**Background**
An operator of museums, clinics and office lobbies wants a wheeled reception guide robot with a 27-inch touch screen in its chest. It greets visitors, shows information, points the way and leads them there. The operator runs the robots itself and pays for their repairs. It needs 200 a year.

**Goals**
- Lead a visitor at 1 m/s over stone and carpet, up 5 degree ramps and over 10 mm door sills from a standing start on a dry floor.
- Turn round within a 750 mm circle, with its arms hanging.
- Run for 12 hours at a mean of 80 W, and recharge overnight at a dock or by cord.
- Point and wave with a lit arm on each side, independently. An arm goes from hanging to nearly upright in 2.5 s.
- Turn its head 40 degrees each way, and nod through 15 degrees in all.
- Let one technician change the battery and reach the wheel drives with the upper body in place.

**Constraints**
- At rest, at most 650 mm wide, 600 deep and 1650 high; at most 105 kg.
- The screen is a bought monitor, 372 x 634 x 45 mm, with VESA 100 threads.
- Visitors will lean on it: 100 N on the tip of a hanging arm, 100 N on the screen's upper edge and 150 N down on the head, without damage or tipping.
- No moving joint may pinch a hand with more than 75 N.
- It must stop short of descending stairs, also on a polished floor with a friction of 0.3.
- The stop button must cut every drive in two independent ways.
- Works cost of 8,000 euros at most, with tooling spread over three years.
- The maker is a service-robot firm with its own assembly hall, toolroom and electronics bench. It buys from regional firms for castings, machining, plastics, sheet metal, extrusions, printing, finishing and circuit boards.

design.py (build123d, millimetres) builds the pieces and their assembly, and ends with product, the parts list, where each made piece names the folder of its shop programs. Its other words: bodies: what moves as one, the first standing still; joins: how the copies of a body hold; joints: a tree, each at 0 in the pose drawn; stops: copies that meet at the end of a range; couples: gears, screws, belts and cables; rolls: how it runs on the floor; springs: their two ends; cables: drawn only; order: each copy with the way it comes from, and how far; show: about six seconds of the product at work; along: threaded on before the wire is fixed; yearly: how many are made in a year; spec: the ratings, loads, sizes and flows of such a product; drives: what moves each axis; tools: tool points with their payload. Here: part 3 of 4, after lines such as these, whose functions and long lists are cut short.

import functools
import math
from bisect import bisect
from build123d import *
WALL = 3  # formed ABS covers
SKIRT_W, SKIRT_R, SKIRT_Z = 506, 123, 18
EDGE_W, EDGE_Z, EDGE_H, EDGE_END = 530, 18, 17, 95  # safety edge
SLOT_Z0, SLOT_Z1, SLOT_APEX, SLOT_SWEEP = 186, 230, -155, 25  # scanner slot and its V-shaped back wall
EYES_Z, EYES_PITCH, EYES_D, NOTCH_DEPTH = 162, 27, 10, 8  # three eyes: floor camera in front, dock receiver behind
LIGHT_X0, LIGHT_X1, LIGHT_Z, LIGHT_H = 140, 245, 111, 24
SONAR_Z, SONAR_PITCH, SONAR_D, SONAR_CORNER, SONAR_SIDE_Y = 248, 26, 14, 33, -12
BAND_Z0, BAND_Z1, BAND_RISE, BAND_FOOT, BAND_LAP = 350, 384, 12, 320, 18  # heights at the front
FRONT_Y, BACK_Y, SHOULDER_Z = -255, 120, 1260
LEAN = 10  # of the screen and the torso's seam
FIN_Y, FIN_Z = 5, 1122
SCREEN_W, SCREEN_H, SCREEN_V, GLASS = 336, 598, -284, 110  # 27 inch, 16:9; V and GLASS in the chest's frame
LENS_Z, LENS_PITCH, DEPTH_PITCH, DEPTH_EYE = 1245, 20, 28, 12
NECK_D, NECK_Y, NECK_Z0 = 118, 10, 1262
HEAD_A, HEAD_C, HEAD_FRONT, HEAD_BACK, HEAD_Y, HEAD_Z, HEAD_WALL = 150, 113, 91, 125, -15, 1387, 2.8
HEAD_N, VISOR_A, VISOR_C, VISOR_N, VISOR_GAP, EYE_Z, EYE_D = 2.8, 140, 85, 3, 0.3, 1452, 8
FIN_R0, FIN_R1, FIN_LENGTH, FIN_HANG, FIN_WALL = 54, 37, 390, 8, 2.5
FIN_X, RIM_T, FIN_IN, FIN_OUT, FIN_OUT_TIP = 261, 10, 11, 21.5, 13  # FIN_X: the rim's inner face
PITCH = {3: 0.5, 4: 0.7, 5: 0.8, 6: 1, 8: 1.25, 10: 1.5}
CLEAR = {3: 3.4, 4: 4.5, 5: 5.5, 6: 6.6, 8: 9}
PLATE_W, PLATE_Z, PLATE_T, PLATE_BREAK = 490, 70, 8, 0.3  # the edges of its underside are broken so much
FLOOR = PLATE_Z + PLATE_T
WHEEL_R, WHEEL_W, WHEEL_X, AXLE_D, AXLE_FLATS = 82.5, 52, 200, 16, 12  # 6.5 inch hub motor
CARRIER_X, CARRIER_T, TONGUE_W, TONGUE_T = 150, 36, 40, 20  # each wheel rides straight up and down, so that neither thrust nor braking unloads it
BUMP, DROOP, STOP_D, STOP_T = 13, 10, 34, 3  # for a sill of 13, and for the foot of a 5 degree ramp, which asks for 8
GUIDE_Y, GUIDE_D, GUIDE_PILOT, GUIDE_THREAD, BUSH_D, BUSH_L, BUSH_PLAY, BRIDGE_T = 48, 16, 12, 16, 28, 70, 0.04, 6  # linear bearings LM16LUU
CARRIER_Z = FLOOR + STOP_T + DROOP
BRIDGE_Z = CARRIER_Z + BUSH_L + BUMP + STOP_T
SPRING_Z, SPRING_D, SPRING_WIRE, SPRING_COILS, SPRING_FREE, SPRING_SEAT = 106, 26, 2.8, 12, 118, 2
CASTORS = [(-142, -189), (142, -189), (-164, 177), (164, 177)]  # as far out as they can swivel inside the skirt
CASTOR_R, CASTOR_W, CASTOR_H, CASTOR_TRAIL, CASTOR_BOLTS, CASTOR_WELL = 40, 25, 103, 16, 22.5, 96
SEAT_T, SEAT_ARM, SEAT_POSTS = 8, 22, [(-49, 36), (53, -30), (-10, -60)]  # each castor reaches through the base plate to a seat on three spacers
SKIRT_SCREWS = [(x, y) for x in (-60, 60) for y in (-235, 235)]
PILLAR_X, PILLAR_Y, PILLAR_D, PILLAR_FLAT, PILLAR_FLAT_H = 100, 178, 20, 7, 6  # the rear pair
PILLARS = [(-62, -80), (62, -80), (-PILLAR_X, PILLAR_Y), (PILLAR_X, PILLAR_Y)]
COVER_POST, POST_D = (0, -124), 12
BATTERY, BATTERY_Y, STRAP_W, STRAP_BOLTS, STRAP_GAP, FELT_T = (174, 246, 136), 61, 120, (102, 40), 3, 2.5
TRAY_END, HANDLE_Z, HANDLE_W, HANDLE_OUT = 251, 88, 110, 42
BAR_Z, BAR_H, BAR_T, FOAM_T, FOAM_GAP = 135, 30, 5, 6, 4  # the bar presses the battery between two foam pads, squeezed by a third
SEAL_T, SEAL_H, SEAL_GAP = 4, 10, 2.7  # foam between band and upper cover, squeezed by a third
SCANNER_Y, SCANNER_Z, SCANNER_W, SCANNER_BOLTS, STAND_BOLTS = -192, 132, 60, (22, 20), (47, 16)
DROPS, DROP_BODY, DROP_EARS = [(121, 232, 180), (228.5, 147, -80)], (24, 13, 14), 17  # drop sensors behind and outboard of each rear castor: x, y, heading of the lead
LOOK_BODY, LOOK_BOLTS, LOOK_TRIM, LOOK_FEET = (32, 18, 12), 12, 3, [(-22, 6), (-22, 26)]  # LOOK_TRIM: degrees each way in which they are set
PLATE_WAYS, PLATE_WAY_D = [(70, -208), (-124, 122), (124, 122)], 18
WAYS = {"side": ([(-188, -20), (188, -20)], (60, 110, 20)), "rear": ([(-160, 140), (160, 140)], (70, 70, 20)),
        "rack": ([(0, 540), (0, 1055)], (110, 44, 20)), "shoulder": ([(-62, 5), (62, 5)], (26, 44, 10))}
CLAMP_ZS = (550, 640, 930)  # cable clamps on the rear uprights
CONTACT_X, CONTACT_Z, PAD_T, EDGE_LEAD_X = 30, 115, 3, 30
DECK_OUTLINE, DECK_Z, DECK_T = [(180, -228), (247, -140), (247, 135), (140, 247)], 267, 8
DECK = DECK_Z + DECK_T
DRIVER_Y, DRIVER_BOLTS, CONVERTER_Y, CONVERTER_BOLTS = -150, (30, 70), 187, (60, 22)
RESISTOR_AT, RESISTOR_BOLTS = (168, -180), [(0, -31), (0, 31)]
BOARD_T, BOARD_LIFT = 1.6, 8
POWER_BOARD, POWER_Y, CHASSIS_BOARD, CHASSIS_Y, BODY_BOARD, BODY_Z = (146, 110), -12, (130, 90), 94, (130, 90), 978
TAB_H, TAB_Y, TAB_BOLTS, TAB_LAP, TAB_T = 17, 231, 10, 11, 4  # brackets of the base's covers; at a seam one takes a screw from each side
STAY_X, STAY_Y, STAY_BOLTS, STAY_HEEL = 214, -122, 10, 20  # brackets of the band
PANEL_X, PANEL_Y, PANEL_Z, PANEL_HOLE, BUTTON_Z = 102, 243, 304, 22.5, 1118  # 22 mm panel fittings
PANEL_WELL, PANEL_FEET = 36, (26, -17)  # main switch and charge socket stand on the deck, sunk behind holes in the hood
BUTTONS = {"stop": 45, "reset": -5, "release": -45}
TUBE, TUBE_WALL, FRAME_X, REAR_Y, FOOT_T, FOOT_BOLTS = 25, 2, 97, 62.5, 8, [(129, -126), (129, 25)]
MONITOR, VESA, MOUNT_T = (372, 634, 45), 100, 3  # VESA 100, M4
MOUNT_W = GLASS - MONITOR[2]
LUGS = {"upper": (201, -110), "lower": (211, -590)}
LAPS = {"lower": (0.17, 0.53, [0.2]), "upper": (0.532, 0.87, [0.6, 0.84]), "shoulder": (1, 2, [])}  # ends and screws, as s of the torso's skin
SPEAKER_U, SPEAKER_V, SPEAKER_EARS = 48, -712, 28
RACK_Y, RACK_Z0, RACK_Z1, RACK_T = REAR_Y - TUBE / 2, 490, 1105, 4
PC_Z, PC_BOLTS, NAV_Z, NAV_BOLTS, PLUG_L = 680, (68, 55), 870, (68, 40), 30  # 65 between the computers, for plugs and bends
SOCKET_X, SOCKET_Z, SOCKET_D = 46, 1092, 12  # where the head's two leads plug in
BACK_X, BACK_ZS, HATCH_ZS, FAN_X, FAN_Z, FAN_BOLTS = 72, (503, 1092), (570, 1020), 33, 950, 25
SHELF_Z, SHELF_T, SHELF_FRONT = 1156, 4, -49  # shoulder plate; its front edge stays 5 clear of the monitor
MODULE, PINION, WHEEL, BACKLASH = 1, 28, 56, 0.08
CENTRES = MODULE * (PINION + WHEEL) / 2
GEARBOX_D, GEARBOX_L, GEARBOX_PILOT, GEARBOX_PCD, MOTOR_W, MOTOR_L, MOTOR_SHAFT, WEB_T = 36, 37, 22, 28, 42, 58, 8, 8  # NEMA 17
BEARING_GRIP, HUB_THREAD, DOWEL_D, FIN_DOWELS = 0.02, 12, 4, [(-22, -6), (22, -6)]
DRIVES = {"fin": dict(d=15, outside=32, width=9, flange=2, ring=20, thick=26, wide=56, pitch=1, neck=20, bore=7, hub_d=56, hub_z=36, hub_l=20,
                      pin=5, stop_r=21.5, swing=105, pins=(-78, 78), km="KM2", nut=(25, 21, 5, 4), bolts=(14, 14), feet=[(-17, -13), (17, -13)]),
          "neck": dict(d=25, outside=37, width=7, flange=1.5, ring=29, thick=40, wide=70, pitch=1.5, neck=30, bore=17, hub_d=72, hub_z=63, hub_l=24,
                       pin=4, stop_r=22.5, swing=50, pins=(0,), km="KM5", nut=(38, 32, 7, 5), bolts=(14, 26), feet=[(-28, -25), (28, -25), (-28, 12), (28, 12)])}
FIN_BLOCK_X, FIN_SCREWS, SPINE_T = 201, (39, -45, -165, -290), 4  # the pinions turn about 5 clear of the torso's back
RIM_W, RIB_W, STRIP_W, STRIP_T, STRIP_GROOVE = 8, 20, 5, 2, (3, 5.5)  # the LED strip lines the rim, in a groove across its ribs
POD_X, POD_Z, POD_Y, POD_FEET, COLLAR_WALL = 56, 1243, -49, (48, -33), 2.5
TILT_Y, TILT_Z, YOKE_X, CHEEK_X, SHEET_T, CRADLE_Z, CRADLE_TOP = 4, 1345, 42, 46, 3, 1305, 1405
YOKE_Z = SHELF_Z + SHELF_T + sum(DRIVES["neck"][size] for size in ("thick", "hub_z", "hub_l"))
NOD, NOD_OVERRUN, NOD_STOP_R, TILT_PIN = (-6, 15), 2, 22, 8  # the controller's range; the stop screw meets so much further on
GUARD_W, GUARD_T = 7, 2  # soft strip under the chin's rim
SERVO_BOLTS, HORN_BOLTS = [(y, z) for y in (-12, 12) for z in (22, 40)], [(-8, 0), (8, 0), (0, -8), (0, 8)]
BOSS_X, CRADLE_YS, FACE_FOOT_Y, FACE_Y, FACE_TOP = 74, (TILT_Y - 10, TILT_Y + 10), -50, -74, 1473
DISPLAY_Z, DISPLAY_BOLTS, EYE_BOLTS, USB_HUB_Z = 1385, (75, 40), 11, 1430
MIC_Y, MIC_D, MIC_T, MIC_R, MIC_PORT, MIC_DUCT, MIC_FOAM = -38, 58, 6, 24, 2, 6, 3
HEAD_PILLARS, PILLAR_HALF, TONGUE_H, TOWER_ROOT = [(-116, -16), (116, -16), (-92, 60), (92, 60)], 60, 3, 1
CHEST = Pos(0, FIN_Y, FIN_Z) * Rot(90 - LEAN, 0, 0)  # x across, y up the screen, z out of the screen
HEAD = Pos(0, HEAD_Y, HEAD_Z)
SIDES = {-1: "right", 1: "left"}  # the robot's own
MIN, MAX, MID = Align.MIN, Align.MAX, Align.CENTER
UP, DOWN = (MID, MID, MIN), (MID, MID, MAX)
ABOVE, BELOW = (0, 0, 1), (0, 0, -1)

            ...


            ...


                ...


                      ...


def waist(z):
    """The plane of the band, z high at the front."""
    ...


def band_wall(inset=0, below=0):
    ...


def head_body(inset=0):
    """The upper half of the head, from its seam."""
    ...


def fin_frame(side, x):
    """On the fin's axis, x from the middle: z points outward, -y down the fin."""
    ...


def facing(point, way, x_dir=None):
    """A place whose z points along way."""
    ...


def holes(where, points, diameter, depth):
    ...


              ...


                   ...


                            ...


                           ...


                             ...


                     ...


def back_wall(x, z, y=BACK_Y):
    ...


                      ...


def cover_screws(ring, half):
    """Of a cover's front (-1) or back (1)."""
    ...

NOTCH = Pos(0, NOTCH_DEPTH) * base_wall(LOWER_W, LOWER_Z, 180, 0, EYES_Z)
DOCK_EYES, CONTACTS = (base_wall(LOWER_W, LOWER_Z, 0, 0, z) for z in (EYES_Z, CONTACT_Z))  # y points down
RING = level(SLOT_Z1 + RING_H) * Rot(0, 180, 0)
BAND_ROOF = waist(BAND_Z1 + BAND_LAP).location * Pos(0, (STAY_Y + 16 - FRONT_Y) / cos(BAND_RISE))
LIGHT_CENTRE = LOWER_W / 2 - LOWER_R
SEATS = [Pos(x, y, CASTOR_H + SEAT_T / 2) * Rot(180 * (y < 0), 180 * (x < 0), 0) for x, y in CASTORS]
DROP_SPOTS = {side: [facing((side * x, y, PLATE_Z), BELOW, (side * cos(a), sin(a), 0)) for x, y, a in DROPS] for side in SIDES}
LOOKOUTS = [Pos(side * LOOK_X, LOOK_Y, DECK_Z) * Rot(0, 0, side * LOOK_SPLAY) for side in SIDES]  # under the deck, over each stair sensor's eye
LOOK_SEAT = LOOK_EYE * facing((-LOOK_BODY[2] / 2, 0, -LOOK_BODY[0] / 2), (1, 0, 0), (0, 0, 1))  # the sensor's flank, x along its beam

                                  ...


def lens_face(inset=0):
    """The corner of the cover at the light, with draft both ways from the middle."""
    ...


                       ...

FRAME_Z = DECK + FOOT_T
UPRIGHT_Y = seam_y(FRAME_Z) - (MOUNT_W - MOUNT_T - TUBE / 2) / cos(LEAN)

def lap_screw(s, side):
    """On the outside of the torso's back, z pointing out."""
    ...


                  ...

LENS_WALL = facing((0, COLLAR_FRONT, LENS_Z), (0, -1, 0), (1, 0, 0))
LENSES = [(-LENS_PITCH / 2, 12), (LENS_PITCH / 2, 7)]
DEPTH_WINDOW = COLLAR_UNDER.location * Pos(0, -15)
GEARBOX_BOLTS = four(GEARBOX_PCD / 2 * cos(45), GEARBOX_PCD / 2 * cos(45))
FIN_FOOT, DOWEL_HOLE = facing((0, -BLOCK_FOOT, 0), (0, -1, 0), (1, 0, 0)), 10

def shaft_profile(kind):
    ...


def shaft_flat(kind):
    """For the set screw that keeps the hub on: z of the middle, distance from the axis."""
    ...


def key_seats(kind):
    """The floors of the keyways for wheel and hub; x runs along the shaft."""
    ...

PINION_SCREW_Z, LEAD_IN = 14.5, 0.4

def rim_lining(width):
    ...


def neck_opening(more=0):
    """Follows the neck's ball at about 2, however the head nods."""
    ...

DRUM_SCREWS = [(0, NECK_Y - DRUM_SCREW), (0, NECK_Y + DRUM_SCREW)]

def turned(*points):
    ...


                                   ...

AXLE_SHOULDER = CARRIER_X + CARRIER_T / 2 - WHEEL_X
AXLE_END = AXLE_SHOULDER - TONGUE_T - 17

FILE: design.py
def case(size, radius=3, flange=None, bolts=(), clear=CLEAR[4], ribs=0, tapped=()):
    """A unit's housing on z = 0. flange: the plate that its screws pass; tapped: x, y, size and depth of holes in its underside."""
    with BuildPart() as unit:
        with BuildSketch():
            RectangleRounded(size[0], size[1], radius)
        extrude(amount=size[2])
        if flange:
            with BuildSketch():
                RectangleRounded(*flange, 2)
            extrude(amount=3)
            holes(level(3), bolts, clear, 3)
        if ribs:
            with Locations(level(size[2])):
                with GridLocations((size[0] - 12) / ribs, 0, ribs, 1):
                    Box((size[0] - 12) / ribs / 2, size[1], 5, align=DOWN, mode=Mode.SUBTRACT)
        for x, y, thread, depth in tapped:
            holes(facing((x, y, 0), (0, 0, -1)), [(0, 0)], thread, depth)
    return unit.part


def with_barrels(body, z, barrels):
    """barrels: x, diameter and length of each lens or transducer that stands on the body at z."""
    with BuildPart() as unit:
        add(body)
        for x, diameter, length in barrels:
            with Locations((x, 0, z)):
                Cylinder(diameter / 2, length, align=UP)
    return unit.part


def taps(points, size, depth): return [(x, y, size, depth) for x, y in points]


SCANNER_TAPS, MONITOR_TAPS = taps(four(*SCANNER_BOLTS), 3, 8), taps(four(VESA / 2, VESA / 2), 4, 9)
DISPLAY_TAPS, EYE_TAPS, LOOK_TAPS = taps(four(*DISPLAY_BOLTS), 3, 5), taps(both(EYE_BOLTS, 0), 3, 5), taps(both(LOOK_BOLTS, 0), 3, 8)


def battery():
    with BuildPart() as pack:
        add(case(BATTERY, 8))
        fillet(pack.edges().group_by(Axis.Z)[0], 5)
        with Locations((55, BATTERY[1] / 2, BATTERY[2] - 22)):
            Box(30, 10, 20, align=(MID, MIN, MID))  # keyed socket for power and data, at the back
        with BuildSketch(Plane.XY.offset(HANDLE_Z)):  # carrying handle, with 32 of room for the fingers
            with Locations((0, BATTERY[1] / 2)):
                RectangleRounded(HANDLE_W, 2 * HANDLE_OUT, 16)
                RectangleRounded(HANDLE_W - 20, 2 * HANDLE_OUT - 20, 6, mode=Mode.SUBTRACT)
        extrude(amount=6, both=True)
    return pack.part


def scanner():
    body = SLOT_Z0 - SCANNER_Z
    with BuildPart() as unit:
        add(case((SCANNER_W, SCANNER_W, body), 7, tapped=SCANNER_TAPS))
        add(turned((0, body), (29.5, body), (29.5, body + 8), (26, body + 38), (23, body + 41), (0, body + 41)))
    return unit.part


def three_eyed(): return with_barrels(case((78, 14, 10)), 10, [(x, EYES_D, WALL) for x, _ in three_eyes()])
def sonar(): return with_barrels(case((46, 18, 10)), 10, [(x, SONAR_D + 0.4, 5.5) for x in (-SONAR_PITCH / 2, SONAR_PITCH / 2)])
def face_lenses(): return with_barrels(case((40, 14, 9)), 9, [(x, d, COLLAR_WALL) for x, d in LENSES])
def face_camera(): return with_barrels(case((30, 12, 6), tapped=EYE_TAPS), 6, [(0, EYE_D, 16)])
def depth_camera(): return with_barrels(case((86, 16, 17)), 17, [(k * DEPTH_PITCH, DEPTH_EYE, COLLAR_WALL) for k in (-1, 0, 1)])


def safety_edge():
    with BuildPart() as edge:
        with BuildSketch(Plane.XY.offset(EDGE_Z)):
            RectangleRounded(EDGE_W, EDGE_W, SKIRT_R + (EDGE_W - SKIRT_W) / 2)
        extrude(amount=EDGE_H)
        fillet(edge.edges().filter_by(Plane.XY), 6)
        add(skirt_body(-0.1, 2), mode=Mode.SUBTRACT)
        split(bisect_by=Plane.XZ.offset(EDGE_END))
    return edge.part


def band_seal():
    with BuildPart() as seal:
        add(band_wall(-SEAL_T))
        add(band_wall(0, 2), mode=Mode.SUBTRACT)
        split(bisect_by=waist(BAND_Z0), keep=Keep.BOTTOM)
        split(bisect_by=waist(BAND_Z0 - SEAL_H))
    return seal.part


def chin_guard():
    """Upside down like the lower shell, along the front half of its neck opening."""
    with BuildPart() as guard:
        add(head_body(-GUARD_T) & neck_opening(GUARD_W))
        add(neck_opening(), mode=Mode.SUBTRACT)
        add(head_body(), mode=Mode.SUBTRACT)
        split(bisect_by=Plane.XZ.offset(HEAD_Y - TILT_Y))
    return guard.part


def fin_light():
    """It runs once round the fin and shines outward into the rim; its ends meet at the top."""
    with BuildPart() as strip:
        extrude(level(RIM_T - STRIP_GROOVE[1]) * rim_lining(STRIP_T), STRIP_W, dir=ABOVE)
        Box(4, FIN_R0, RIM_T, align=(MID, MIN, MIN), mode=Mode.SUBTRACT)
    return strip.part


def corner_light():
    with BuildPart() as strip:
        with Locations(((LIGHT_X0 + LIGHT_X1) / 2 - 2, -200)):
            Box(LIGHT_X1 - LIGHT_X0 - 26, 120, 10)
        add(lens_face(WALL), mode=Mode.INTERSECT)
        add(lens_face(WALL + 2), mode=Mode.SUBTRACT)
    return strip.part


def panel_fitting(*front):
    """A 22 mm fitting with the given half section before the panel."""
    return turned((0, -30), (9, -30), (9, -12), (11, -12), (11, 0), (14.5, 0), *front)


def lead_socket():
    """Its flange stands on z = 0."""
    r = SOCKET_D / 2
    return turned((0, -14), (r - 0.5, -14), (r, -13), (r, 0), (r + 2, 0), (r + 2, 2), (r, 2), (r, 10), (0, 10))


def main_switch():
    """Its body lies behind the wall, its nut and knob before it."""
    with BuildPart() as switch:
        add(level(-WALL - 42) * case((40, 40, 42), 5))
        add(turned((0, -WALL), (11, -WALL), (11, 5), (0, 5)))
        with BuildSketch(level(5)):
            SlotOverall(20, 7)
        extrude(amount=5.5)
    return switch.part


def fan():
    with BuildPart() as unit:
        add(case((60, 60, 15), 4))
        holes(level(15), four(FAN_BOLTS, FAN_BOLTS), 4.3, 15)
        add(sleeve(26, 57, 0, 15), mode=Mode.SUBTRACT)
        with Locations(level(7.5)):
            with PolarLocations(21, 7):
                Box(18, 12, 1.5, rotation=(40, 0, 0))
    return unit.part


def gearmotor_case():
    with BuildPart() as motor:
        Cylinder(GEARBOX_D / 2, GEARBOX_L, align=DOWN)
        Cylinder(GEARBOX_PILOT / 2, 2, align=UP)
        with BuildSketch(Plane.XY.offset(-GEARBOX_L)) as square:
            Rectangle(MOTOR_W, MOTOR_W)
            chamfer(square.vertices(), 4)
        extrude(amount=-MOTOR_L)
        holes(level(2), [(0, 0)], MOTOR_SHAFT + 0.04, 14)
        holes(level(0), GEARBOX_BOLTS, 3, 7)
    return motor.part


def gearmotor_shaft():
    with BuildPart() as shaft:
        with Locations(level(-11.9)):
            Cylinder(MOTOR_SHAFT / 2, 39, align=UP)
        with Locations((0, -3, 10)):
            Box(MOTOR_SHAFT, 2, 20, align=(MID, MAX, MIN), mode=Mode.SUBTRACT)
    return shaft.part


def servo_case():
    """z along its shaft, from the face that is screwed to the yoke."""
    with BuildPart() as servo:
        with BuildSketch():
            with Locations((0, 16)):
                RectangleRounded(34, 62, 3)
        extrude(amount=-34)
        holes(level(0), [(0, 0)], 8.04, 8)
        holes(level(0), SERVO_BOLTS, 3, 7)
    return servo.part


def servo_horn():
    reach = CHEEK_X - YOKE_X + SHEET_T
    with BuildPart() as horn:
        add(turned((0, -7.9), (4, -7.9), (4, 0.5), (11, 0.5), (11, reach), (0, reach)))
        holes(level(reach), HORN_BOLTS, 3, 6)
    return horn.part


# ---------------------------------------------------------------- where each copy goes, what moves with it, and the order of assembly
# Every thread in metal of running gear, frame and drives, the nuts too, gets a medium threadlocker; screws that bear on ABS have a nylon patch and 0.4 N m.
# Sensors, lights and aerials are bedded in neutral silicone or stuck on by their own tape, and peel out; ABS, PC, PA12 and rubber take acrylic adhesive.
PLACES, BODIES, JOINS = {}, {"chassis": []}, []


def copy(name, place, body="chassis"):
    PLACES.setdefault(name, []).append(Location() * place)
    BODIES.setdefault(body, []).append(label := f"{name}-{len(PLACES[name])}")
    return label


def copies(name, shape): return [place * shape for place in PLACES[name]]
def xyz(v): return [round(c, 3) for c in v]
def point(place, *p): return xyz((place * Pos(*p)).position)
def way(place, *d): return xyz((place * Pos(*d)).position - place.position)
def out(place, sign=1): return way(place, 0, 0, sign)
def put(labels, come_from=ABOVE, travel=60): return {"put": [labels] if isinstance(labels, str) else labels, "from": list(come_from), "travel": travel}
def group(name, steps, come_from=ABOVE, travel=60): return [{"group": name, "steps": steps}, put("@" + name, come_from, travel)]
def steered(name, steps, *path): return [{"group": name, "steps": steps}, {"put": ["@" + name], "path": [list(move) for move in path]}]
def first(label): return {"put": [label]}
def underside(z): return level(z) * Rot(0, 180, 0)


def screws(name, face, points, body="chassis", travel=30):
    """One step: screws whose heads bear on the face."""
    return put([copy(name, face * Pos(*p), body) for p in points], out(face), travel)


def joined(label, to, how):
    JOINS.append([label, to, how])
    return label


def trims(name, face, plate):
    return put([joined(copy(f"{name.capitalize()} trim", face * Pos(*p)), plate, "glue") for p in WAYS[name][0]], out(face), 20)


def running_gear():
    plate, under = copy("Base plate", level(PLATE_Z)), underside(PLATE_Z)
    steps = [first(plate), put([joined(copy("Grommet", Pos(*p, FLOOR)), plate, "press") for p in PLATE_WAYS], ABOVE, 20)]
    for side, name in SIDES.items():
        x, body = side * CARRIER_X, f"{name} carrier"
        axle, guides = facing((side * WHEEL_X, 0, WHEEL_R), (side, 0, 0), (0, side, 0)), [(x, -GUIDE_Y), (x, GUIDE_Y)]
        carrier, bridge = copy("Wheel carrier", facing((x, 0, WHEEL_R), (-side, 0, 0), (0, -side, 0)), body), copy("Wheel bridge", Pos(x, 0) * underside(BRIDGE_Z + BRIDGE_T))
        rings = lambda z, on: [joined(copy("Stop ring", Pos(*p, z)), on, "glue") for p in guides]
        steps += [put([copy("Guide post", Pos(*p, FLOOR)) for p in guides]), put([copy("Thick washer", Pos(*p) * under) for p in guides], BELOW, 20),
                  put([copy("Cap screw M6x16", Pos(*p) * under * level(3)) for p in guides], BELOW, 30), put(rings(FLOOR, plate), ABOVE, 110),
                  *group(body, [first(carrier), put([joined(copy("Linear bearing", Pos(*p, CARRIER_Z), body), carrier, "glue") for p in guides], ABOVE, 80),
                                put([copy("Hub motor stator", axle, body), copy("Hub motor wheel", axle, f"{name} wheel")], BELOW, 180),
                                put(copy("Axle nut", axle * underside(AXLE_SHOULDER - TONGUE_T), body), out(axle, -1), 25)], ABOVE, 190),
                  put(copy("Wheel spring", Pos(x, 0, SPRING_Z)), ABOVE, 80),
                  *group(f"{name} bridge", [first(bridge), put(rings(BRIDGE_Z - STOP_T, bridge), BELOW, 20)]),  # pressed down 45 on the spring, by a clamp
                  screws("Cap screw M6x16", level(BRIDGE_Z + BRIDGE_T), guides)]
    return steps

def castors():
    steps = []
    for k, ((x, y), seat) in enumerate(zip(CASTORS, SEATS), 1):
        top, posts = Pos(x, y, CASTOR_H), plan_of([seat], SEAT_POSTS)
        steps += [screws("Castor spacer", level(FLOOR), posts), put(copy("Castor seat", seat)), screws("Cap screw M6x40", level(CASTOR_H + SEAT_T), posts, travel=50),
                  put([copy("Castor plate", top), copy("Castor fork", top, f"castor fork {k}"),
                       copy("Castor wheel", Pos(x, y + CASTOR_TRAIL, CASTOR_R) * Rot(0, 90, 0), f"castor wheel {k}")], BELOW, 110),
                  screws("Cap screw M6x10", top * underside(-3), four(CASTOR_BOLTS, CASTOR_BOLTS), travel=100)]
    return steps


def tabs(ring):
    return [step for foot in tab_places(ring) for step in (put(copy("Cover tab", foot), out(foot)), screws("Button screw M4x10", foot * level(TAB_T), both(TAB_BOLTS, 0)))]


def screwed_on(ring, half): return [screws("Button screw M4x8", wall, [(0, 0)]) for wall in cover_screws(ring, half)]


def base():
    under = underside(PLATE_Z)
    skirt, tray = copy("Skirt", Location()), copy("Battery tray", Pos(0, BATTERY_Y, FLOOR))
    steps = [put(tray), put([copy("Pillar", Pos(*p, FLOOR)) for p in PILLARS]), screws("Cap screw M8x25", under, PILLARS, travel=40), *tabs("lower")]
    for spot in DROP_SPOTS[-1] + DROP_SPOTS[1]:
        steps += [put(copy("Drop sensor", spot), BELOW), screws("Button screw M3x8", spot * level(3), both(DROP_EARS, 0))]
    strap, middle = copy("Battery strap", Pos(0, BATTERY_Y, FLOOR + 2)), Vector(0, BATTERY_Y, FLOOR + 2 + BATTERY[2] / 2)
    felts = [facing(middle + (x * (BATTERY[0] / 2 + STRAP_GAP), 0, z * (BATTERY[2] / 2 + STRAP_GAP)), (-x, 0, -z), (0, 1, 0)) for x, z in ((-1, 0), (1, 0), (0, 1))]
    lip = back_wall(0, FLOOR + 8 + BAR_H / 2, BATTERY_Y - BATTERY[1] / 2 - FOAM_GAP)
    steps += [*group("skirt", [first(skirt), *[put(joined(copy("Safety edge", Rot(0, 0, a)), skirt, "glue"), (0, -cos(a), 0), 200) for a in (0, 180)]], BELOW, 100),
              screws("Button screw M4x10", underside(PLATE_Z - WALL), SKIRT_SCREWS, travel=70), *castors(),
              put(joined(copy("Foam pad", lip), tray, "glue"), out(lip), 20),
              *group("battery strap", [first(strap), *[put(joined(copy("Felt pad", f), strap, "glue"), out(f), 20) for f in felts]], ABOVE, 220),
              screws("Cap screw M6x12", level(FLOOR + 4), four(*STRAP_BOLTS, BATTERY_Y), travel=200)]
    return steps


def lower_cover():
    """It slides on from the front with its post; the scanner follows from below."""
    cover, under = copy("Lower cover", Location()), underside(PLATE_Z)
    fitted = [first(cover), put(joined(copy("Floor camera", NOTCH * level(-WALL - 10)), cover, "glue"), out(NOTCH, -1), 20),
              put(copy("Cover post", Pos(*COVER_POST, FLOOR)), BELOW, 200), screws("Button screw M4x12", level(SLOT_Z1), [COVER_POST])]
    for side, name in SIDES.items():
        corner, behind = level(LIGHT_Z) * Rot(0, 90 - 90 * side, 0), Pos(side * LIGHT_CENTRE, -LIGHT_CENTRE, LIGHT_Z) * Rot(0, 0, side * 36 - 90)
        seat = joined(copy("Light seat", behind), cover, "glue")
        lens = joined(copy("Light lens", corner), seat, "glue")
        fitted += [put(seat, way(behind, -1, 0, 0), 20),
                   *group(f"{name} corner light", [first(lens), put(joined(copy("Corner light", corner), lens, "glue"), (0, 1, 0))], (0, -1, 0), 120)]
    return [*group("lower cover", fitted, (0, -1, 0), 400), *screwed_on("lower", -1), screws("Cap screw M4x16", under, [COVER_POST], travel=80),
            *group("scanner", [first(copy("Scanner stand", Pos(0, SCANNER_Y, PLATE_Z - 2))), put(copy("Scanner", Pos(0, SCANNER_Y, SCANNER_Z))),
                               screws("Button screw M3x8", underside(SCANNER_Z - 2), four(*SCANNER_BOLTS, SCANNER_Y), travel=70)], BELOW, 230),
            screws("Button screw M4x8", under * level(2), four(*STAND_BOLTS, SCANNER_Y))]


def sonar_ring():
    """Each half slides out with its sonars, and leaves the stair sensors on the deck."""
    steps = []
    for half, name in ((-1, "Sonar ring"), (1, "Ring back")):
        ring = copy(name, RING)
        sonars = [put(joined(copy("Sonar", s * level(-15.9)), ring, "glue"), out(s, -1), 20) for s in ring_sonars(half)]
        steps += [*group(name.lower(), [first(ring), *sonars], (0, half, 0), 400), *screwed_on("ring", half)]
    return steps


def service_hood(): return [put(copy("Service hood", Location()), xyz((0, cos(BAND_RISE), sin(BAND_RISE))), 220), *screwed_on("upper", 1)]


BACKING = CONTACTS * underside(-WALL)
TERMINALS = BACKING * level(PAD_T + 1.6 + 5.2)


def battery_bay():
    """The battery goes in last, and comes out first by its handle: four screws of the cover and two of the bar."""
    across, studs = back_wall(0, BAR_Z, PILLAR_Y + PILLAR_D / 2), both(CONTACT_X, 0)
    bar, cover = copy("Battery bar", across), copy("Battery cover", Location())
    return [put(copy("Battery", Pos(0, BATTERY_Y, FLOOR + 2)), out(across), 350),
            *group("battery bar", [first(bar), put(joined(copy("Foam pad", across * underside(0)), bar, "glue"), out(across, -1), 20)], out(across), 100),
            screws("Cap screw M6x16", across * level(BAR_T), both(PILLAR_X, 0), travel=100),
            *group("battery cover", [first(cover), put(joined(copy("Dock eyes", DOCK_EYES * level(-WALL - 10)), cover, "glue"), out(DOCK_EYES, -1), 20),
                                     screws("Charge contact", CONTACTS, studs), put(copy("Contact pad", BACKING), out(BACKING)),
                                     screws("Washer M6", BACKING * level(PAD_T), studs), screws("Nut M6", BACKING * level(PAD_T + 1.6), studs),
                                     screws("Ring terminal", TERMINALS, studs), screws("Nut M6", TERMINALS * level(0.8), studs)], out(across), 180),
            *screwed_on("lower", 1)]


def on_spacers(name, face, size):
    return [screws("Board spacer", face, corners(size)), put(copy(name, face * level(BOARD_LIFT)), out(face)),
            screws("Button screw M3x6", face * level(BOARD_LIFT + BOARD_T), corners(size))]


def bolted(name, face, bolts):
    return [put(copy(name, face), out(face), 80), screws("Button screw M4x8", face * level(3), four(*bolts), travel=50)]


def panel(name, face):
    return [put(copy(name, face), out(face)), put(copy("Panel nut", face * underside(-WALL)), out(face, -1), 40)]


def deck():
    plate = copy("Deck", level(DECK_Z))
    hung = [first(plate), *tabs("ring")]
    for name, spot in zip(SIDES.values(), LOOKOUTS):
        seat = spot * LOOK_SEAT
        hung += [*group(f"{name} stair sensor", [first(copy("Sensor bracket", spot)), put(copy("Stair sensor", seat), out(seat), 20),
                                                 screws("Button screw M3x8", seat * underside(-2), both(LOOK_BOLTS, 0))], BELOW),
                 put([copy("Button screw M4x8", spot * Pos(*p) * underside(-2)) for p in LOOK_FEET], BELOW, 40)]
    steps = [*group("deck", hung), screws("Cap screw M8x20", level(DECK), PILLARS), trims("side", level(DECK), plate), trims("rear", level(DECK), plate),
             *bolted("Wheel driver", Pos(0, DRIVER_Y, DECK), DRIVER_BOLTS), *bolted("Converter", Pos(0, CONVERTER_Y, DECK), CONVERTER_BOLTS),
             put(copy("Brake resistor", Pos(*RESISTOR_AT, DECK))), screws("Button screw M4x8", Pos(*RESISTOR_AT, DECK + 3), RESISTOR_BOLTS),
             *on_spacers("Power board", Pos(0, POWER_Y, DECK), POWER_BOARD), *on_spacers("Chassis board", Pos(0, CHASSIS_Y, DECK), CHASSIS_BOARD)]
    socket, switch = (back_wall(side * PANEL_X, PANEL_Z, PANEL_Y) for side in SIDES)
    fittings = panel("Charge socket", socket), [put(copy("Main switch", switch), out(switch, -1), 30), put(copy("Panel nut", switch), out(switch), 20)]
    for (side, name), fitting in zip(SIDES.items(), fittings):
        foot = Pos(side * PANEL_X, PANEL_Y, DECK)
        steps += [*group(f"{name} panel", [first(copy("Panel bracket", foot)), *fitting]), screws("Button screw M4x10", foot * level(WALL), both(*PANEL_FEET), travel=70)]
    steps += tabs("upper")
    for x in (-STAY_X, STAY_X):
        steps += [put(copy("Band stay", Pos(x, STAY_Y, DECK))), screws("Button screw M4x10", Pos(x, STAY_Y, DECK + TAB_T), both(STAY_BOLTS, -STAY_HEEL))]
    band, cover, laps = copy("Band", Location()), copy("Upper cover", Location()), []
    for side, name in SIDES.items():
        strip = joined(copy(f"Hood lap {name}", Location()), cover, "glue")
        laps += group(f"{name} hood lap", [first(strip), put(joined(copy(f"Hood tape {name}", Location()), strip, "glue"), (side * 0.6, 0, 0.8))], (-side * 0.6, 0, -0.8))
    return steps + [*group("band", [first(band), put(joined(copy("Band seal", Location()), band, "glue"), ABOVE, 150)], ABOVE, 150),
                    screws("Button screw M4x8", BAND_ROOF, [p for c in both(STAY_X, 0) for p in around(c, both(STAY_BOLTS, 0))]),
                    *group("upper cover", [first(cover), *laps], ABOVE, 240), *screwed_on("upper", -1)]


def frame():
    mount = CHEST * level(MOUNT_W)
    plate, rack, shelf = copy("Screen plate", mount), copy("Rack plate", back_wall(0, 0, RACK_Y)), copy("Shoulder plate", level(SHELF_Z))
    steps, rears = [first(plate)], []
    for side in SIDES:
        front = copy("Front upright", Pos(side * FRAME_X, UPRIGHT_Y, FRAME_Z) * Rot(-LEAN, 0, 0))
        foot = copy("Frame foot", level(DECK) if side > 0 else underside(FRAME_Z))
        rears.append(rear := copy("Rear upright", Pos(side * FRAME_X, REAR_Y, FRAME_Z)))
        JOINS.extend([a, b, "weld"] for a, b in ((front, plate), (front, foot), (rear, foot), (rear, rack), (front, shelf), (rear, shelf)))  # MIG fillets, in a jig
        steps += [put(front, (0, 1, 0), 100), put(foot, BELOW), put(rear)]
    steps += [put(rack, (0, -1, 0), 30), put(shelf)]
    posts = [p for z in BACK_ZS + HATCH_ZS for p in both(BACK_X, z)]
    fitted = [screws("Back post", back_wall(0, 0, RACK_Y), posts), screws("Button screw M4x12", back_wall(0, 0, RACK_Y) * underside(-RACK_T), posts),
              trims("rack", back_wall(0, 0, RACK_Y), rack), trims("shoulder", level(SHELF_Z + SHELF_T), shelf),
              put([copy(f"{name} socket", back_wall(side * SOCKET_X, SOCKET_Z, RACK_Y)) for side, name in ((1, "USB"), (-1, "Servo"))], (0, 1, 0), 20),
              screws("Socket nut", back_wall(0, 0, RACK_Y) * underside(-RACK_T), both(SOCKET_X, SOCKET_Z), travel=15),
              put([joined(copy("Cable clamp", back_wall(side * FRAME_X, z, REAR_Y + TUBE / 2)), rear, "glue") for side, rear in zip(SIDES, rears) for z in CLAMP_ZS], (0, 1, 0), 20),
              put([copy("Speaker", mount * Pos(u, SPEAKER_V)) for u in (-SPEAKER_U, SPEAKER_U)], out(mount)),
              screws("Button screw M3x6", mount * level(3), four(SPEAKER_U, SPEAKER_EARS, SPEAKER_V), travel=60)]
    return [*group("frame", [{"group": "weldment", "steps": steps}, first("@weldment"), *fitted], ABOVE, 260),
            screws("Cap screw M8x16", level(FRAME_Z), [p for spot in FOOT_BOLTS for p in both(*spot)], travel=260)]


def drive(kind, block, turn, body):
    """The steps that build one drive on the bench. turn: how far its shaft stands turned in the block."""
    s, name = DRIVES[kind], kind.capitalize()
    shaft, motor, rotor = block * Rot(0, 0, 180 + turn), block * Pos(0, CENTRES, -WEB_T), f"{body} pinion"
    pinion = motor * Rot(0, 0, 180 + 180 / PINION - turn * WHEEL / PINION)
    housing, wheel = copy(f"{name} block", block), copy(f"{name} wheel", shaft * level(s["flange"]), body)
    bearing = lambda face: put([joined(copy(f"{name} bearing outer", face), housing, "press"), copy(f"{name} bearing inner", face, body)], out(face), 30)
    angle, seat = math.copysign(s["pins"][0], -turn), shaft * key_seats(kind)[0]
    pin = joined(copy(f"{name} stop pin", shaft * Pos(*pin_spot(kind, angle), s["flange"] - 5), body), wheel, "press")
    return [first(housing), put([copy("Gearmotor case", motor), copy("Gearmotor shaft", pinion, rotor)], out(block, -1)),
            screws("Button screw M3x12", block, around((0, CENTRES), GEARBOX_BOLTS)),
            bearing(block), put(copy(f"{name} spacer", block * level(s["width"] - s["flange"] - s["thick"]), body), out(block, -1), 50), bearing(block * underside(-s["thick"])),
            put(copy("Pinion", pinion * level(WEB_T + 2), rotor), out(block), 30),
            screws("Set screw M5x8", pinion * facing((0, -11, WEB_T + 2 + PINION_SCREW_Z), (0, -1, 0)), [(0, 0)], rotor),
            *group(f"{body} shaft", [first(copy(f"{name} shaft", shaft, body)), put(copy("Key", seat, body), out(seat), 15), put(wheel, out(block, -1), 90), put(pin, out(block, -1), 20)], out(block), 90),
            put(copy(f"{name} nut", shaft * level(-s["thick"] - s["flange"]), body), out(block, -1), 90),  # by a castellated socket, no wider than the nut
            *[put(joined(copy("Dowel", block * FIN_FOOT * Pos(*p, SHELF_T - 12)), housing, "press"), out(block * FIN_FOOT), 20) for p in FIN_DOWELS if kind == "fin"]]


def fin_block(side): return fin_frame(side, FIN_BLOCK_X) * Rot(0, 0, 180 + side * FIN_HANG)
def hub_screw(kind, hub, body): return screws("Set screw M5x16", hub * facing((0, -shaft_flat(kind)[1] - 16, 6), (0, -1, 0)), [(0, 0)], body, 40)


def hub_key(kind, hub, body):
    seat = hub * level(-DRIVES[kind]["hub_z"]) * key_seats(kind)[1]
    return put(copy("Key", seat, body), out(seat), 15)


NECK_BLOCK = Pos(0, NECK_Y, SHELF_Z + SHELF_T + DRIVES["neck"]["thick"])
TILT = Pos(0, TILT_Y, TILT_Z)


def torso():
    steps, top, mount = [], level(SHELF_Z + SHELF_T), CHEST * level(MOUNT_W)
    for side, name in SIDES.items():
        steps += [*steered(f"{name} fin drive", drive("fin", fin_block(side), -side * FIN_HANG, f"{name} fin"), (0, 0, -6), (side * 160, 0, 0)),
                  screws("Cap screw M5x12", top, [(side * (FIN_BLOCK_X + z), FIN_Y + y) for y, z in DRIVES["fin"]["feet"]])]
    steps += [*group("neck drive", drive("neck", NECK_BLOCK, 0, "neck"), ABOVE, 100), screws("Cap screw M5x12", underside(SHELF_Z), around((0, NECK_Y), DRIVES["neck"]["feet"])),
              put(copy("Collar bracket", top * Pos(0, POD_Y))), screws("Button screw M4x8", top * level(3), both(*POD_FEET))]
    screen = copy("Touchscreen", mount * Pos(0, SCREEN_V))
    steps += [put(screen, out(mount)), screws("Cap screw M4x10", mount * underside(-MOUNT_T), four(VESA / 2, VESA / 2, SCREEN_V)),
              put(joined(copy("Screen gasket", CHEST * Pos(0, SCREEN_V, GLASS)), screen, "glue"), out(mount)),
              *bolted("Screen computer", back_wall(0, PC_Z, RACK_Y), PC_BOLTS), *bolted("Navigation computer", back_wall(0, NAV_Z, RACK_Y), NAV_BOLTS),
              *on_spacers("Body board", back_wall(0, BODY_Z, RACK_Y), BODY_BOARD)]
    front, fitted, lugs = copy("Torso front", CHEST), [], []
    for which, (u, v) in LUGS.items():
        for side, name in SIDES.items():
            lug_name = joined(copy(f"{which.capitalize()} lug {name}", CHEST), front, "glue")
            fitted += [put(lug_name, out(mount, -1), 100), put(joined(copy("Insert M4", mount * Pos(side * u, v) * underside(0)), lug_name, "press"), out(mount, -1), 20)]
            lugs.append((side * u, v))
    for which, (_, _, screwed) in LAPS.items():
        for side, name in SIDES.items():
            strip, seats = joined(copy(f"{which.capitalize()} lap {name}", CHEST), front, "glue"), [CHEST * lap_screw(s, side) * level(-WALL) for s in screwed]
            inserts = [put(joined(copy("Insert M4", seat), strip, "press"), out(seat), 20) for seat in seats]
            fitted += group(f"{name} {which} lap", [first(strip), *inserts], out(mount, -1), 40) if inserts else [put(strip, way(CHEST, 0, -1, 0), 20)]
    steps += [*group("torso front", [first(front), *fitted], out(mount), 160),
              screws("Wide washer", mount * underside(-MOUNT_T), lugs), screws("Cap screw M4x10", mount * underside(-MOUNT_T - 1.6), lugs)]
    collar, bosses = copy("Collar", Location()), back_wall(0, POD_Z, POD_Y)
    steps += [*group("collar", [first(collar), put([joined(copy("Insert M4", bosses * Pos(x, 0)), collar, "press") for x in (-POD_X, POD_X)], out(bosses), 20),
                                put(joined(copy("Face lenses", LENS_WALL * level(-COLLAR_WALL - 9)), collar, "glue"), out(LENS_WALL, -1), 30),
                                {"put": [joined(copy("Depth camera", DEPTH_WINDOW * level(-COLLAR_WALL - 17)), collar, "glue")], "path": [way(DEPTH_WINDOW, 0, 0, -4), [0, 40, 0], [0, 0, -60]]}], (0, -1, 0), 160),
              screws("Button screw M4x10", bosses * level(3), both(POD_X, 0))]
    return steps


def torso_back():
    """It closes the torso once the head's two leads are plugged in."""
    back, fan_bolts = copy("Torso back", CHEST), [p for c in both(FAN_X, FAN_Z) for p in around(c, four(FAN_BOLTS, FAN_BOLTS))]
    buttons = [step for use, x in BUTTONS.items() for step in panel("Stop button" if use == "stop" else "Push button", back_wall(x, BUTTON_Z))]
    return [*group("torso back", [first(back), *buttons,
                                  put([joined(copy("Aerial", back_wall(x, 1055, BACK_Y - WALL) * underside(0)), back, "glue") for x in (-35, 35)], (0, -1, 0))], (0, 1, 0), 300),
            screws("Button screw M4x12", back_wall(0, 0), [p for z in BACK_ZS for p in both(BACK_X, z)]),
            *[screws("Button screw M4x10", CHEST * place, [(0, 0)]) for place in lap_screws()],
            *group("hatch", [first(copy("Hatch", back_wall(0, 0))), put([copy("Fan", back_wall(x, FAN_Z) * underside(0)) for x in (-FAN_X, FAN_X)], (0, -1, 0)),
                             screws("Button screw M4x25", back_wall(0, 0, BACK_Y + WALL), fan_bolts), screws("Lock nut M4", back_wall(0, 0) * underside(-15), fan_bolts)], (0, 1, 0)),
            screws("Button screw M4x16", back_wall(0, 0, BACK_Y + WALL), [p for z in HATCH_ZS for p in both(BACK_X, z)])]


def fins():
    """The light's lead waits in the shaft; its 6 mm plug goes into the socket in the hub before the fin is pushed on."""
    steps = []
    for side, name in SIDES.items():
        rim, hub, body = fin_frame(side, FIN_X), fin_frame(side, FIN_BLOCK_X + DRIVES["fin"]["hub_z"]), f"{name} fin"
        spine, outer, spots = copy("Fin spine", rim, body), copy("Fin outer", rim * level(RIM_T), body), [(0, y) for y in FIN_SCREWS]
        edge = copy("Fin rim", rim, body)
        steps += [hub_key("fin", hub, body),
                  *group(body, [first(copy("Fin hub", hub, body)), put(spine, out(rim)), screws("Button screw M4x12", rim, four(*DRIVES["fin"]["bolts"]), body),
                                put(joined(copy("Fin socket", rim, body), spine, "glue"), out(rim), 20),
                                put(copy("Fin inner", rim * underside(0), body), out(rim, -1)),
                                *group(f"{body} rim", [first(edge), put(joined(copy("Fin light", rim, body), edge, "glue"), out(rim))], out(rim)),
                                *group(f"{body} shell", [first(outer), put([joined(copy("Insert M3", rim * Pos(*p) * underside(0), body), outer, "press") for p in spots], out(rim, -1), 20)], out(rim)),
                                screws("Button screw M3x12", rim * underside(-SPINE_T - 2.5), spots, body)], out(rim)), hub_screw("fin", hub, body)]
    return steps


def head():
    hub, flipped = NECK_BLOCK * Rot(0, 0, 180) * level(DRIVES["neck"]["hub_z"]), HEAD * Rot(0, 180, 0)
    cheek = lambda x: TILT * facing((x, 0, 0), (math.copysign(1, x), 0, 0), (0, math.copysign(1, x), 0))
    cradle, lower, upper = copy("Cradle", TILT, "head"), copy("Head lower", flipped, "head"), copy("Head upper", HEAD, "head")
    feet, face_feet = [p for y in CRADLE_YS for p in both(BOSS_X, y)], both(BOSS_X, FACE_FOOT_Y)
    face = lambda z, y=FACE_Y: facing((0, y, z), (0, -1, 0), (1, 0, 0))
    drum, bracket, frame = copy("Neck drum", Location(), "neck"), copy("Face bracket", Pos(0, FACE_Y, CRADLE_Z), "head"), joined(copy("Visor frame", HEAD, "head"), lower, "glue")
    pins, stack = [(0, 0), (0, -NOD_STOP_R)], [Pos(0, MIC_Y, FACE_TOP + z) for z in (0, MIC_FOAM, MIC_FOAM + MIC_T)]
    pad = joined(copy("Microphone gasket", stack[0], "head"), bracket, "glue")
    array = joined(copy("Microphone array", stack[1], "head"), pad, "glue")
    steps = [first(copy("Neck hub", hub, "neck")), put(copy("Yoke", TILT, "neck")),
             screws("Button screw M4x12", Pos(0, NECK_Y, YOKE_Z + SHEET_T), four(*DRIVES["neck"]["bolts"]), "neck"),
             {"put": [copy("Servo case", cheek(YOKE_X - SHEET_T), "neck"), copy("Servo horn", cheek(YOKE_X - SHEET_T), "head")], "path": [[-10, 0, 0], [0, 0, 80]]},
             screws("Button screw M3x8", cheek(YOKE_X), SERVO_BOLTS, "neck"), put(cradle, ABOVE, 110), screws("Button screw M3x8", cheek(CHEEK_X + SHEET_T), HORN_BOLTS, "head"),
             put(joined(copy("Tilt bush", cheek(-CHEEK_X - SHEET_T), "head"), cradle, "press"), (-1, 0, 0), 20),
             put([copy("Washer M6", cheek(-YOKE_X) * Pos(*p), "neck") for p in pins], (0, 1, 0), 30),  # the shoulders seat on steel, and the cradle has end float each way
             screws("Tilt screw", cheek(-YOKE_X - 1.6 - 10), pins, "neck"), put([copy("Nut M6", cheek(SHEET_T - YOKE_X) * Pos(*p) * underside(0), "neck") for p in pins], (1, 0, 0), 15),
             *group("neck drum", [first(drum), put([joined(copy("Insert M3", Pos(*p, YOKE_Z), "neck"), drum, "press") for p in DRUM_SCREWS])], BELOW, 80),
             screws("Button screw M3x8", level(YOKE_Z + SHEET_T), DRUM_SCREWS, "neck", 60),
             *steered("lower head", [first(lower), put([joined(copy("Insert M4", Pos(*p, CRADLE_Z), "head"), lower, "press") for p in feet + face_feet], ABOVE, 100),
                                     *[put(joined(copy("Ear", HEAD * Rot(0, a, 0), "head"), lower, "glue"), (-cos(a), 0, 0), 30) for a in (0, 180)], put(frame, ABOVE, 120),
                                     put(joined(copy("Chin guard", flipped, "head"), lower, "glue"), BELOW, 30)],
                      (0, 0, -60), (0, -10, 0), (0, 0, -200)),
             screws("Button screw M4x10", level(CRADLE_Z + SHEET_T), feet, "head", 100),
             *steered("face", [first(bracket), put(copy("Face display", face(DISPLAY_Z), "head"), (0, -1, 0)),
                               screws("Button screw M3x6", face(DISPLAY_Z) * underside(-2), four(*DISPLAY_BOLTS), "head"),
                               put(copy("Face camera", face(EYE_Z), "head"), (0, -1, 0)), screws("Button screw M3x6", face(EYE_Z) * underside(-2), both(EYE_BOLTS, 0), "head", 60),
                               put(joined(copy("USB hub", face(USB_HUB_Z) * underside(-2), "head"), bracket, "glue"), (0, 1, 0)),
                               put(pad), put(array), put(joined(copy("Microphone gasket", stack[2], "head"), array, "glue"))], (0, 0, 1), (0, 26, 0), (0, 0, 200)),
             screws("Button screw M4x8", level(CRADLE_Z + 2), face_feet, "head", 100),
             put(joined(copy("Visor", HEAD, "head"), frame, "glue"), (0, -1, 0), 80),
             *group("upper head", [first(upper), put([joined(copy("Insert M4", HEAD * Pos(*p) * underside(PILLAR_HALF), "head"), upper, "press") for p in HEAD_PILLARS], BELOW, 80),
                                   screws("Head pillar", HEAD * underside(PILLAR_HALF), HEAD_PILLARS, "head", 80)], ABOVE, 180),
             screws("Cap screw M4x10", flipped * level(PILLAR_HALF + 2.5), HEAD_PILLARS, "head", 60)]
    return [hub_key("neck", hub, "neck"), *group("head", steps), hub_screw("neck", hub, "neck")]


ORDER = running_gear() + base() + deck() + frame() + torso() + head() + torso_back() + fins() + lower_cover() + sonar_ring() + service_hood() + battery_bay()


# ---------------------------------------------------------------- pieces
def made(name, material, finish, **more):
    return {name: {"folder": name.lower().replace(" ", "_"), "material": material, "finish": finish, **more}}


def thread(size, start, end, male=False, pitch=None):
    return {"male": male, "d": size, "pitch": pitch or PITCH[size], "from": list(start), "to": list(end)}


def bought(name, finish, grams, tapped=(), threads=(), **more):
    listed = [thread(size, (x, y, 0), (x, y, depth)) for x, y, size, depth in tapped] + list(threads)
    return {"bought": name, "finish": finish, "grams": grams, **({"threads": listed} if listed else {}), **more}


STEEL, ALUMINIUM, BENT = "mild steel S235", "aluminium 6061-T6", "aluminium 5052-H32"
WHITE, POWDER = "#e9e9e6 paint", "dark grey paint"
MADE = [(STEEL, POWDER, "Base plate, Deck, Battery tray, Battery strap, Battery bar, Castor seat, Scanner stand, Cover tab, Band stay, Frame foot, Front upright, Rear upright, Screen plate, Rack plate, "
                        "Shoulder plate, Collar bracket, Wheel bridge, Panel bracket, Sensor bracket"),
        ("free-cutting steel 11SMnPb30", "zinc steel", "Pillar"), ("hardened shaft steel", "steel", "Guide post"),
        ("steel C45", "blackened steel", "Fin shaft, Neck shaft, Fin spacer, Neck spacer, Pinion"),
        ("alloy steel 42CrMo4", "blackened steel", "Fin wheel, Neck wheel"),
        (ALUMINIUM, "aluminium", "Wheel carrier, Cover post, Back post, Fin block, Neck block, Neck hub"), (ALUMINIUM, WHITE, "Fin hub"),
        (BENT, "aluminium", "Fin spine, Yoke, Cradle, Face bracket"), ("spring steel", "spring steel", "Wheel spring"), ("brass C360", "nickel", "Charge contact"),
        ("ABS", WHITE, "Lower cover, Battery cover, Sonar ring, Ring back, Upper cover, Service hood, Torso front, Torso back, Hatch, Fin outer, Fin inner, Head upper, Head lower"),
        ("ABS", "#85878a paint", "Band"), ("ABS", "black plastic", "Skirt"), ("acetal (POM)", "black plastic", "Contact pad"),
        ("PC", "#ffffff plastic", "Light lens"), ("PC", "#08080c plastic", "Visor"), ("acrylic", "#5a2df0 plastic", "Fin rim"), ("foam", "black foam", "Screen gasket, Microphone gasket"),
        ("PA12", WHITE, "Collar, Neck drum"), ("PA12", "#b4b6ba paint", "Ear"), ("PA12", "black plastic", "Visor frame"),
        ("PA12", "white plastic", "Upper lug left, Upper lug right, Lower lug left, Lower lug right, Light seat, Hood lap left, Hood lap right, "
                                  "Lower lap left, Lower lap right, Upper lap left, Upper lap right, Shoulder lap left, Shoulder lap right"),
        ("FR4", "green", "Power board, Chassis board, Body board")]
PIECES = {key: entry for material, finish, names in MADE for name in names.split(", ") for key, entry in made(name, material, finish).items()}
for kind, s in DRIVES.items():
    start, name = shaft_profile(kind)[0][1], kind.capitalize()
    PIECES[f"{name} shaft"]["threads"] = [thread(s["d"], (0, 0, start), (0, 0, start + 13), True, s["pitch"])]
    PIECES[f"{name} nut"] = bought(f"slotted nut DIN 981 {s['km']} M{s['d']}x{s['pitch']}", "steel", {"fin": 10, "neck": 28}[kind],
                                   threads=[thread(s["d"], (0, 0, 0), (0, 0, -s["nut"][2]), False, s["pitch"])], material="steel")
    PIECES[f"{name} stop pin"] = bought(f"hardened dowel pin ISO 8734 {s['pin']}x14", "steel", round(s["pin"] ** 2 * 0.086, 1), material="steel")
    for ring, grams in (("outer", 20), ("inner", 8)):
        number = {"fin": "F6002-2RS 15x32x9", "neck": "F6805-2RS 25x37x7"}[kind]
        PIECES[f"{name} bearing {ring}"] = bought(f"flanged ball bearing {number}", "steel", grams, material="steel")
for name in PLACES:
    if (standard := {"Cap screw": "ISO4762", "Button screw": "ISO7380", "Set screw": "ISO4026"}.get(name.rpartition(" ")[0])):
        PIECES[name] = {"bought": f"{standard} {name.rpartition(' ')[2]}"}
HUB_MOTOR = "hub motor 6.5 inch 24 V 200 W, 6 N m rated, 12 N m peak, with spring-applied brake 7 N m 24 V 6 W, rubber tyre, Hall sensors and encoder"
GEARMOTOR = "NEMA 17 closed-loop stepper gearmotor 24 V (36 V at most) 1.5 A with planetary gearbox 27:1, 3 N m, driver, RS-485 and multi-turn absolute encoder"
SERVO = "bus servo 24 V (36 V at most), 1.5 N m at stall, with current limit and absolute encoder"
CASTOR, PANEL_THREAD = "swivel castor 80 x 25, polyurethane, 103 high, 70 kg", [thread(22, (0, 0, 0), (0, 0, -12), True, 1)]
SOCKET_THREAD = [thread(SOCKET_D, (0, 0, 0), (0, 0, -13), True, 1)]
PIECES |= {
    "Hub motor stator": bought(HUB_MOTOR, "steel", 1950, threads=[thread(AXLE_D, (0, 0, AXLE_SHOULDER - TONGUE_T), (0, 0, AXLE_END), True, 1.5)]),
    "Hub motor wheel": bought(HUB_MOTOR, "black rubber", 1800), "Axle nut": {"bought": "ISO4032 M16x1.5"},
    "Castor plate": bought(CASTOR, "zinc steel", 140), "Castor fork": bought(CASTOR, "zinc steel", 130), "Castor wheel": bought(CASTOR, "dark grey plastic", 120),
    "Castor spacer": bought("spacer sleeve 6.4x16x25", "zinc steel", 33, material="steel"),
    "Band seal": bought("adhesive closed-cell EPDM foam tape 10x4", "grey foam", 8, material="foam"),
    **{f"Hood tape {name}": bought("adhesive closed-cell EPDM foam tape 12x2", "grey foam", 1, material="foam") for name in SIDES.values()},
    "Chin guard": bought("adhesive silicone sponge strip 7x2", "white foam", 1, material="foam"),
    "Linear bearing": bought("linear ball bearing LM16LUU 16x28x70", "steel", 145, material="steel"), "Tilt bush": bought("flanged polymer bush 8x10x4", "dark grey plastic", 0.3, material="PA6"),
    "Thick washer": bought("washer DIN 7349 6.4x17x3", "zinc steel", 4.6, material="steel"), "Wide washer": bought("washer DIN 7349 4.3x12x1.6", "zinc steel", 1.2, material="steel"),
    "Tilt screw": bought("shoulder screw ISO 7379 8x10 M6", "blackened steel", 11, threads=[thread(6, (0, 0, -10), (0, 0, -21), True)], material="steel"),
    "Stop ring": bought("rubber washer 16.5x34x3", "black rubber", 2.5, material="rubber"), "Dowel": {"bought": "ISO2338 4x12"},
    "Key": bought("parallel key DIN 6885 A 5x5x14", "steel", 2.5, material="steel"), "Lock nut M4": {"bought": "ISO10511 M4"},
    "Ring terminal": bought("ring terminal M6, 1.5 to 2.5 mm2", "nickel", 1.5, material="copper"), "Foam pad": bought("adhesive foam pad 100x30x6", "black foam", 2, material="foam"),
    "Felt pad": bought("adhesive felt pad 100x30x2.5", "grey felt", 2, material="felt"),
    "Grommet": bought("push-in rubber grommet for an 18 mm hole", "black rubber", 2, material="rubber"), "Cable clamp": bought("adhesive cable clamp 28x20", "white plastic", 3, material="PA6"),
    **{f"{name.capitalize()} trim": bought(f"rubber edge trim, {2 * (w + h)} long", "black rubber", round((w + h) / 25), material="rubber") for name, (_, (w, h, _)) in WAYS.items()},
    "Nut M6": {"bought": "ISO4032 M6"}, "Washer M6": {"bought": "ISO7089 M6"},
    "Insert M3": {"bought": "INSERT M3x6"}, "Insert M4": {"bought": "INSERT M4x8"},
    "Board spacer": bought("hex spacer M3x8 male-female", "brass", 1.6, threads=[thread(3, (0, 0, 0), (0, 0, -5), True), thread(3, (0, 0, BOARD_LIFT), (0, 0, BOARD_LIFT - 6))], material="brass"),
    "Head pillar": bought("hex spacer M4x120 male-female", "aluminium", 13, threads=[thread(4, (0, 0, 0), (0, 0, -7), True), thread(4, (0, 0, 2 * PILLAR_HALF), (0, 0, 2 * PILLAR_HALF - 10))], material="aluminium"),
    "Panel nut": bought("panel nut M22x1", "black plastic", 2, threads=[thread(22, (0, 0, 0), (0, 0, 4), False, 1)]),
    "Main switch": bought("rotary main switch 22 mm, 32 A 48 V DC", "black plastic", 110, threads=[thread(22, (0, 0, 5), (0, 0, -WALL), True, 1)]),
    "Charge socket": bought("charge socket 22 mm, 2 poles, 10 A", "chrome", 30, threads=PANEL_THREAD),
    "Stop button": bought("emergency stop button 22 mm, latching, 3 NC contacts", "#c0281e plastic", 55, threads=PANEL_THREAD),
    "Push button": bought("flush push button 22 mm, momentary, 1 NO contact, 24 V 3 A", "black plastic", 25, threads=PANEL_THREAD),
    "USB socket": bought("panel coupler USB-C, thread M12x1", "black plastic", 5, threads=SOCKET_THREAD),
    "Servo socket": bought("panel coupler for M8 plugs, 4 poles 4 A, thread M12x1", "black plastic", 6, threads=SOCKET_THREAD),
    "Socket nut": bought("panel nut M12x1", "nickel", 2, threads=[thread(SOCKET_D, (0, 0, 0), (0, 0, 3), False, 1)]),
    "Fin socket": bought("barrel socket 3.5x1.35, 12 V 1 A", "black plastic", 2), "USB hub": bought("USB-C hub module 5 V, 3 ports", "black plastic", 12),
    "Battery": bought("LiFePO4 battery pack 25.6 V 42 Ah with handle, protection board, 40 A fuse, thermistor and RS-485 charge gauge", "#24468c plastic", 10000),
    "Converter": bought("DC-DC converter 24 V to 12 V 120 W, 18 to 36 V in, short-circuit proof", "aluminium", 380),
    "Wheel driver": bought("two-axis servo driver 24 V 2 x 15 A, CAN, with enable and limit inputs, brake output and brake chopper", "black paint", 430),
    "Brake resistor": bought("aluminium-clad resistor 5 ohm 50 W", "aluminium", 45),
    "Screen computer": bought("fanless computer 12 V 15 W with audio amplifier and radio", "black paint", 1000),
    "Navigation computer": bought("fanless navigation computer 12 V 10 W", "black paint", 550),
    "Touchscreen": bought("open-frame touch monitor 27 inch 12 V 39 W, VESA 100", "#1b4fb0 paint", 8000, MONITOR_TAPS),
    "Face display": bought("USB display 8 inch 5 V 2 W", "black plastic", 260, DISPLAY_TAPS), "Face camera": bought("USB camera module 5 V", "black plastic", 8, EYE_TAPS),
    "Microphone array": bought("USB microphone array, 6 microphones, 5 V", "black plastic", 25),
    "Face lenses": bought("USB binocular camera module 5 V", "black plastic", 15), "Depth camera": bought("USB depth camera 5 V 2 W", "black plastic", 50),
    "Scanner": bought("laser scanner 270 degrees 25 m, 12 V 3 W", "black plastic", 250, SCANNER_TAPS), "Sonar": bought("ultrasonic sensor pair 5 V, RS-485", "black plastic", 15),
    "Dock eyes": bought("infrared docking receiver 5 V, 3 eyes", "black plastic", 15), "Floor camera": bought("USB depth camera module 5 V 2 W", "black plastic", 20),
    "Drop sensor": bought("infrared drop sensor 5 V", "black plastic", 12), "Stair sensor": bought("laser range sensor 2 m, 100 Hz, 5 V, RS-485", "black plastic", 12, LOOK_TAPS),
    "Safety edge": bought("rubber safety edge 12 x 17 with contact strip", "black rubber", 150, material="rubber"),
    "Corner light": bought("LED strip 12 V 1 W, white", "white plastic", 4), "Fin light": bought("COB LED strip 12 V 2 W, violet, 5 wide, 825 long", "white plastic", 8),
    "Speaker": bought("boxed loudspeaker 8 ohm 10 W", "black plastic", 160), "Fan": bought("fan 60 mm 12 V 1 W", "black plastic", 35),
    "Aerial": bought("adhesive aerial 2.4 and 5 GHz", "black plastic", 2),
    "Gearmotor case": bought(GEARMOTOR, "black paint", 560, [(x, y, 3, -7) for x, y in GEARBOX_BOLTS]), "Gearmotor shaft": bought(GEARMOTOR, "steel", 15),
    "Servo case": bought(SERVO, "black paint", 200, [(x, y, 3, -7) for x, y in SERVO_BOLTS]),

    "Servo horn": bought(SERVO, "aluminium", 10, threads=[thread(3, (x, y, 7), (x, y, 1)) for x, y in HORN_BOLTS]),
}


# ---------------------------------------------------------------- electrics
# Rails
#   25.6 V: battery -> 30 A fuse on the power board -> main switch. Dock contacts and socket charge it ahead of the switch, 8 A, each through a 10 A fuse and an ideal diode (0.6 W),
#     so both are dead to the touch, and a robot that is switched off stays off while it charges.
#   Motor rail, 25.6 V 26 A peak: through the power board's main relay. It feeds the wheel driver (2 x 10 A peak) and, through a 7.5 A fuse, a pole of the hold relay
#     and the body board, three gearmotors and the servo. The driver's chopper turns braking energy into heat in the brake resistor above 31 V.
#     A diode across that pole leads there, too, what a fin generates when a hand swings it while the relays are open.
#   Stop button: one contact opens the wheel driver's enable input, one the main relay's coil and one the hold relay's, so that each drive is cut in two ways. The springs of the brakes stop the robot
#     from 1.2 m/s in 0.4 m. The hold relay keeps itself in from the battery's side, so nothing moves again until the reset button is pressed, however fast the robot is pushed.
#   Reset: the hold relay closes first and precharges the drives through 10 ohms; the main relay follows about 0.5 s later.
#     A small relay in series with the 10 ohms has its coil on the main coil's contact, so a hold relay that sticks feeds nothing after a stop.
#   Brakes, 2 x 0.25 A: lifted by the wheel driver's brake output, or from the battery for as long as the release button is held.
#   12 V 10 A: converter -> touchscreen 3.3 A, screen computer 1.3 A, navigation computer 0.9 A, chassis board 0.5 A, scanner 0.3 A, all at their peaks. These stay on at a stop,
#     and so do the body board's controller, the fin lights and the fans, which have a 1.1 A feed ahead of the relay.
#   5 V: the computers' USB ports for cameras, microphones and face display; the chassis board's regulator for its sensors.
# Mean draw, 77 W: touchscreen at indoor brightness 24, computers 18, cameras, microphones and face 5, scanner 3, boards with lights and fans 7, converter's loss 5,
#   relays and resting drives 5 (the brakes hold without power), driving at 50 W for a fifth of the time 10. Nine tenths of the battery, 968 Wh, last 12.5 hours.
# Loads and inputs
#   Hub motors, with Hall sensors and encoders: wheel driver; their brakes: power board. Both leads pass the hollow axle. CAN from the driver to the chassis board.
#   Sonars and stair sensors (one RS-485 chain), dock eyes, drop sensors, safety edges, corner lights: chassis board, which reports to the navigation computer.
#   Stairs ahead: the sensors warn 790 before the castors (50 less for each degree of error). With 0.1 s of delay, the stop of 95 kg from 1.2 m/s takes 520 on the brakes alone,
#     and 610 on a floor with a friction of 0.3.
#   Stairs behind: it reverses at 0.1 m/s and stops in 13; the drop sensors give 71 of warning square to the edge and 40 at the worst angle.
#     In a turn on the spot they run 20 to 30 outside the rear castors, which the controller then holds to 0.1 m/s, too.
#   Safety edges: each also opens the driver's limit input for its own direction, without software. They stand 7 proud of everything rigid, and the stop from the docking speed
#     of 0.1 m/s takes 6 (2 to switch, 1 of delay, 3 of braking). At higher speeds scanner and sonars keep people clear.
#   Battery gauge (RS-485), and the voltages of motor rail, dock and socket: chassis board. It doesn't drive while a cord is in the socket.
#   Scanner, floor camera and depth camera: navigation computer. Touchscreen, speakers, aerials, face lenses and the head's USB hub (display, camera, microphones): screen computer.
#   Three gearmotors and the tilt servo, each with its driver and absolute encoder (RS-485), fin lights and fans: body board.
# The plugs on the cables, and the spare length that lets covers, hatch, shells and scanner be laid aside, are not drawn
POWER_PLUGS = {"battery": (62, 20), "switch": (14, 36), "wheels": (-62, 20), "servos": (-62, -14), "brakes": (-66, -33), "controls": (-44, -48), "body": (-24, -48),
               "converter": (-6, -46), "sense": (12, -48), "dock": (30, -46), "socket": (54, -46)}
CHASSIS_PLUGS = {"sonar": (-57, -24), "right drop": (-57, -7), "back edge": (-57, 8), "right light": (-57, 22), "dock": (57, -24), "left drop": (57, -7),
                 "front edge": (57, 8), "left light": (57, 22), "can": (-25, -38), "link": (0, -38), "limits": (18, -38), "sense": (38, -38), "supply": (38, 38), "battery": (-40, 38)}
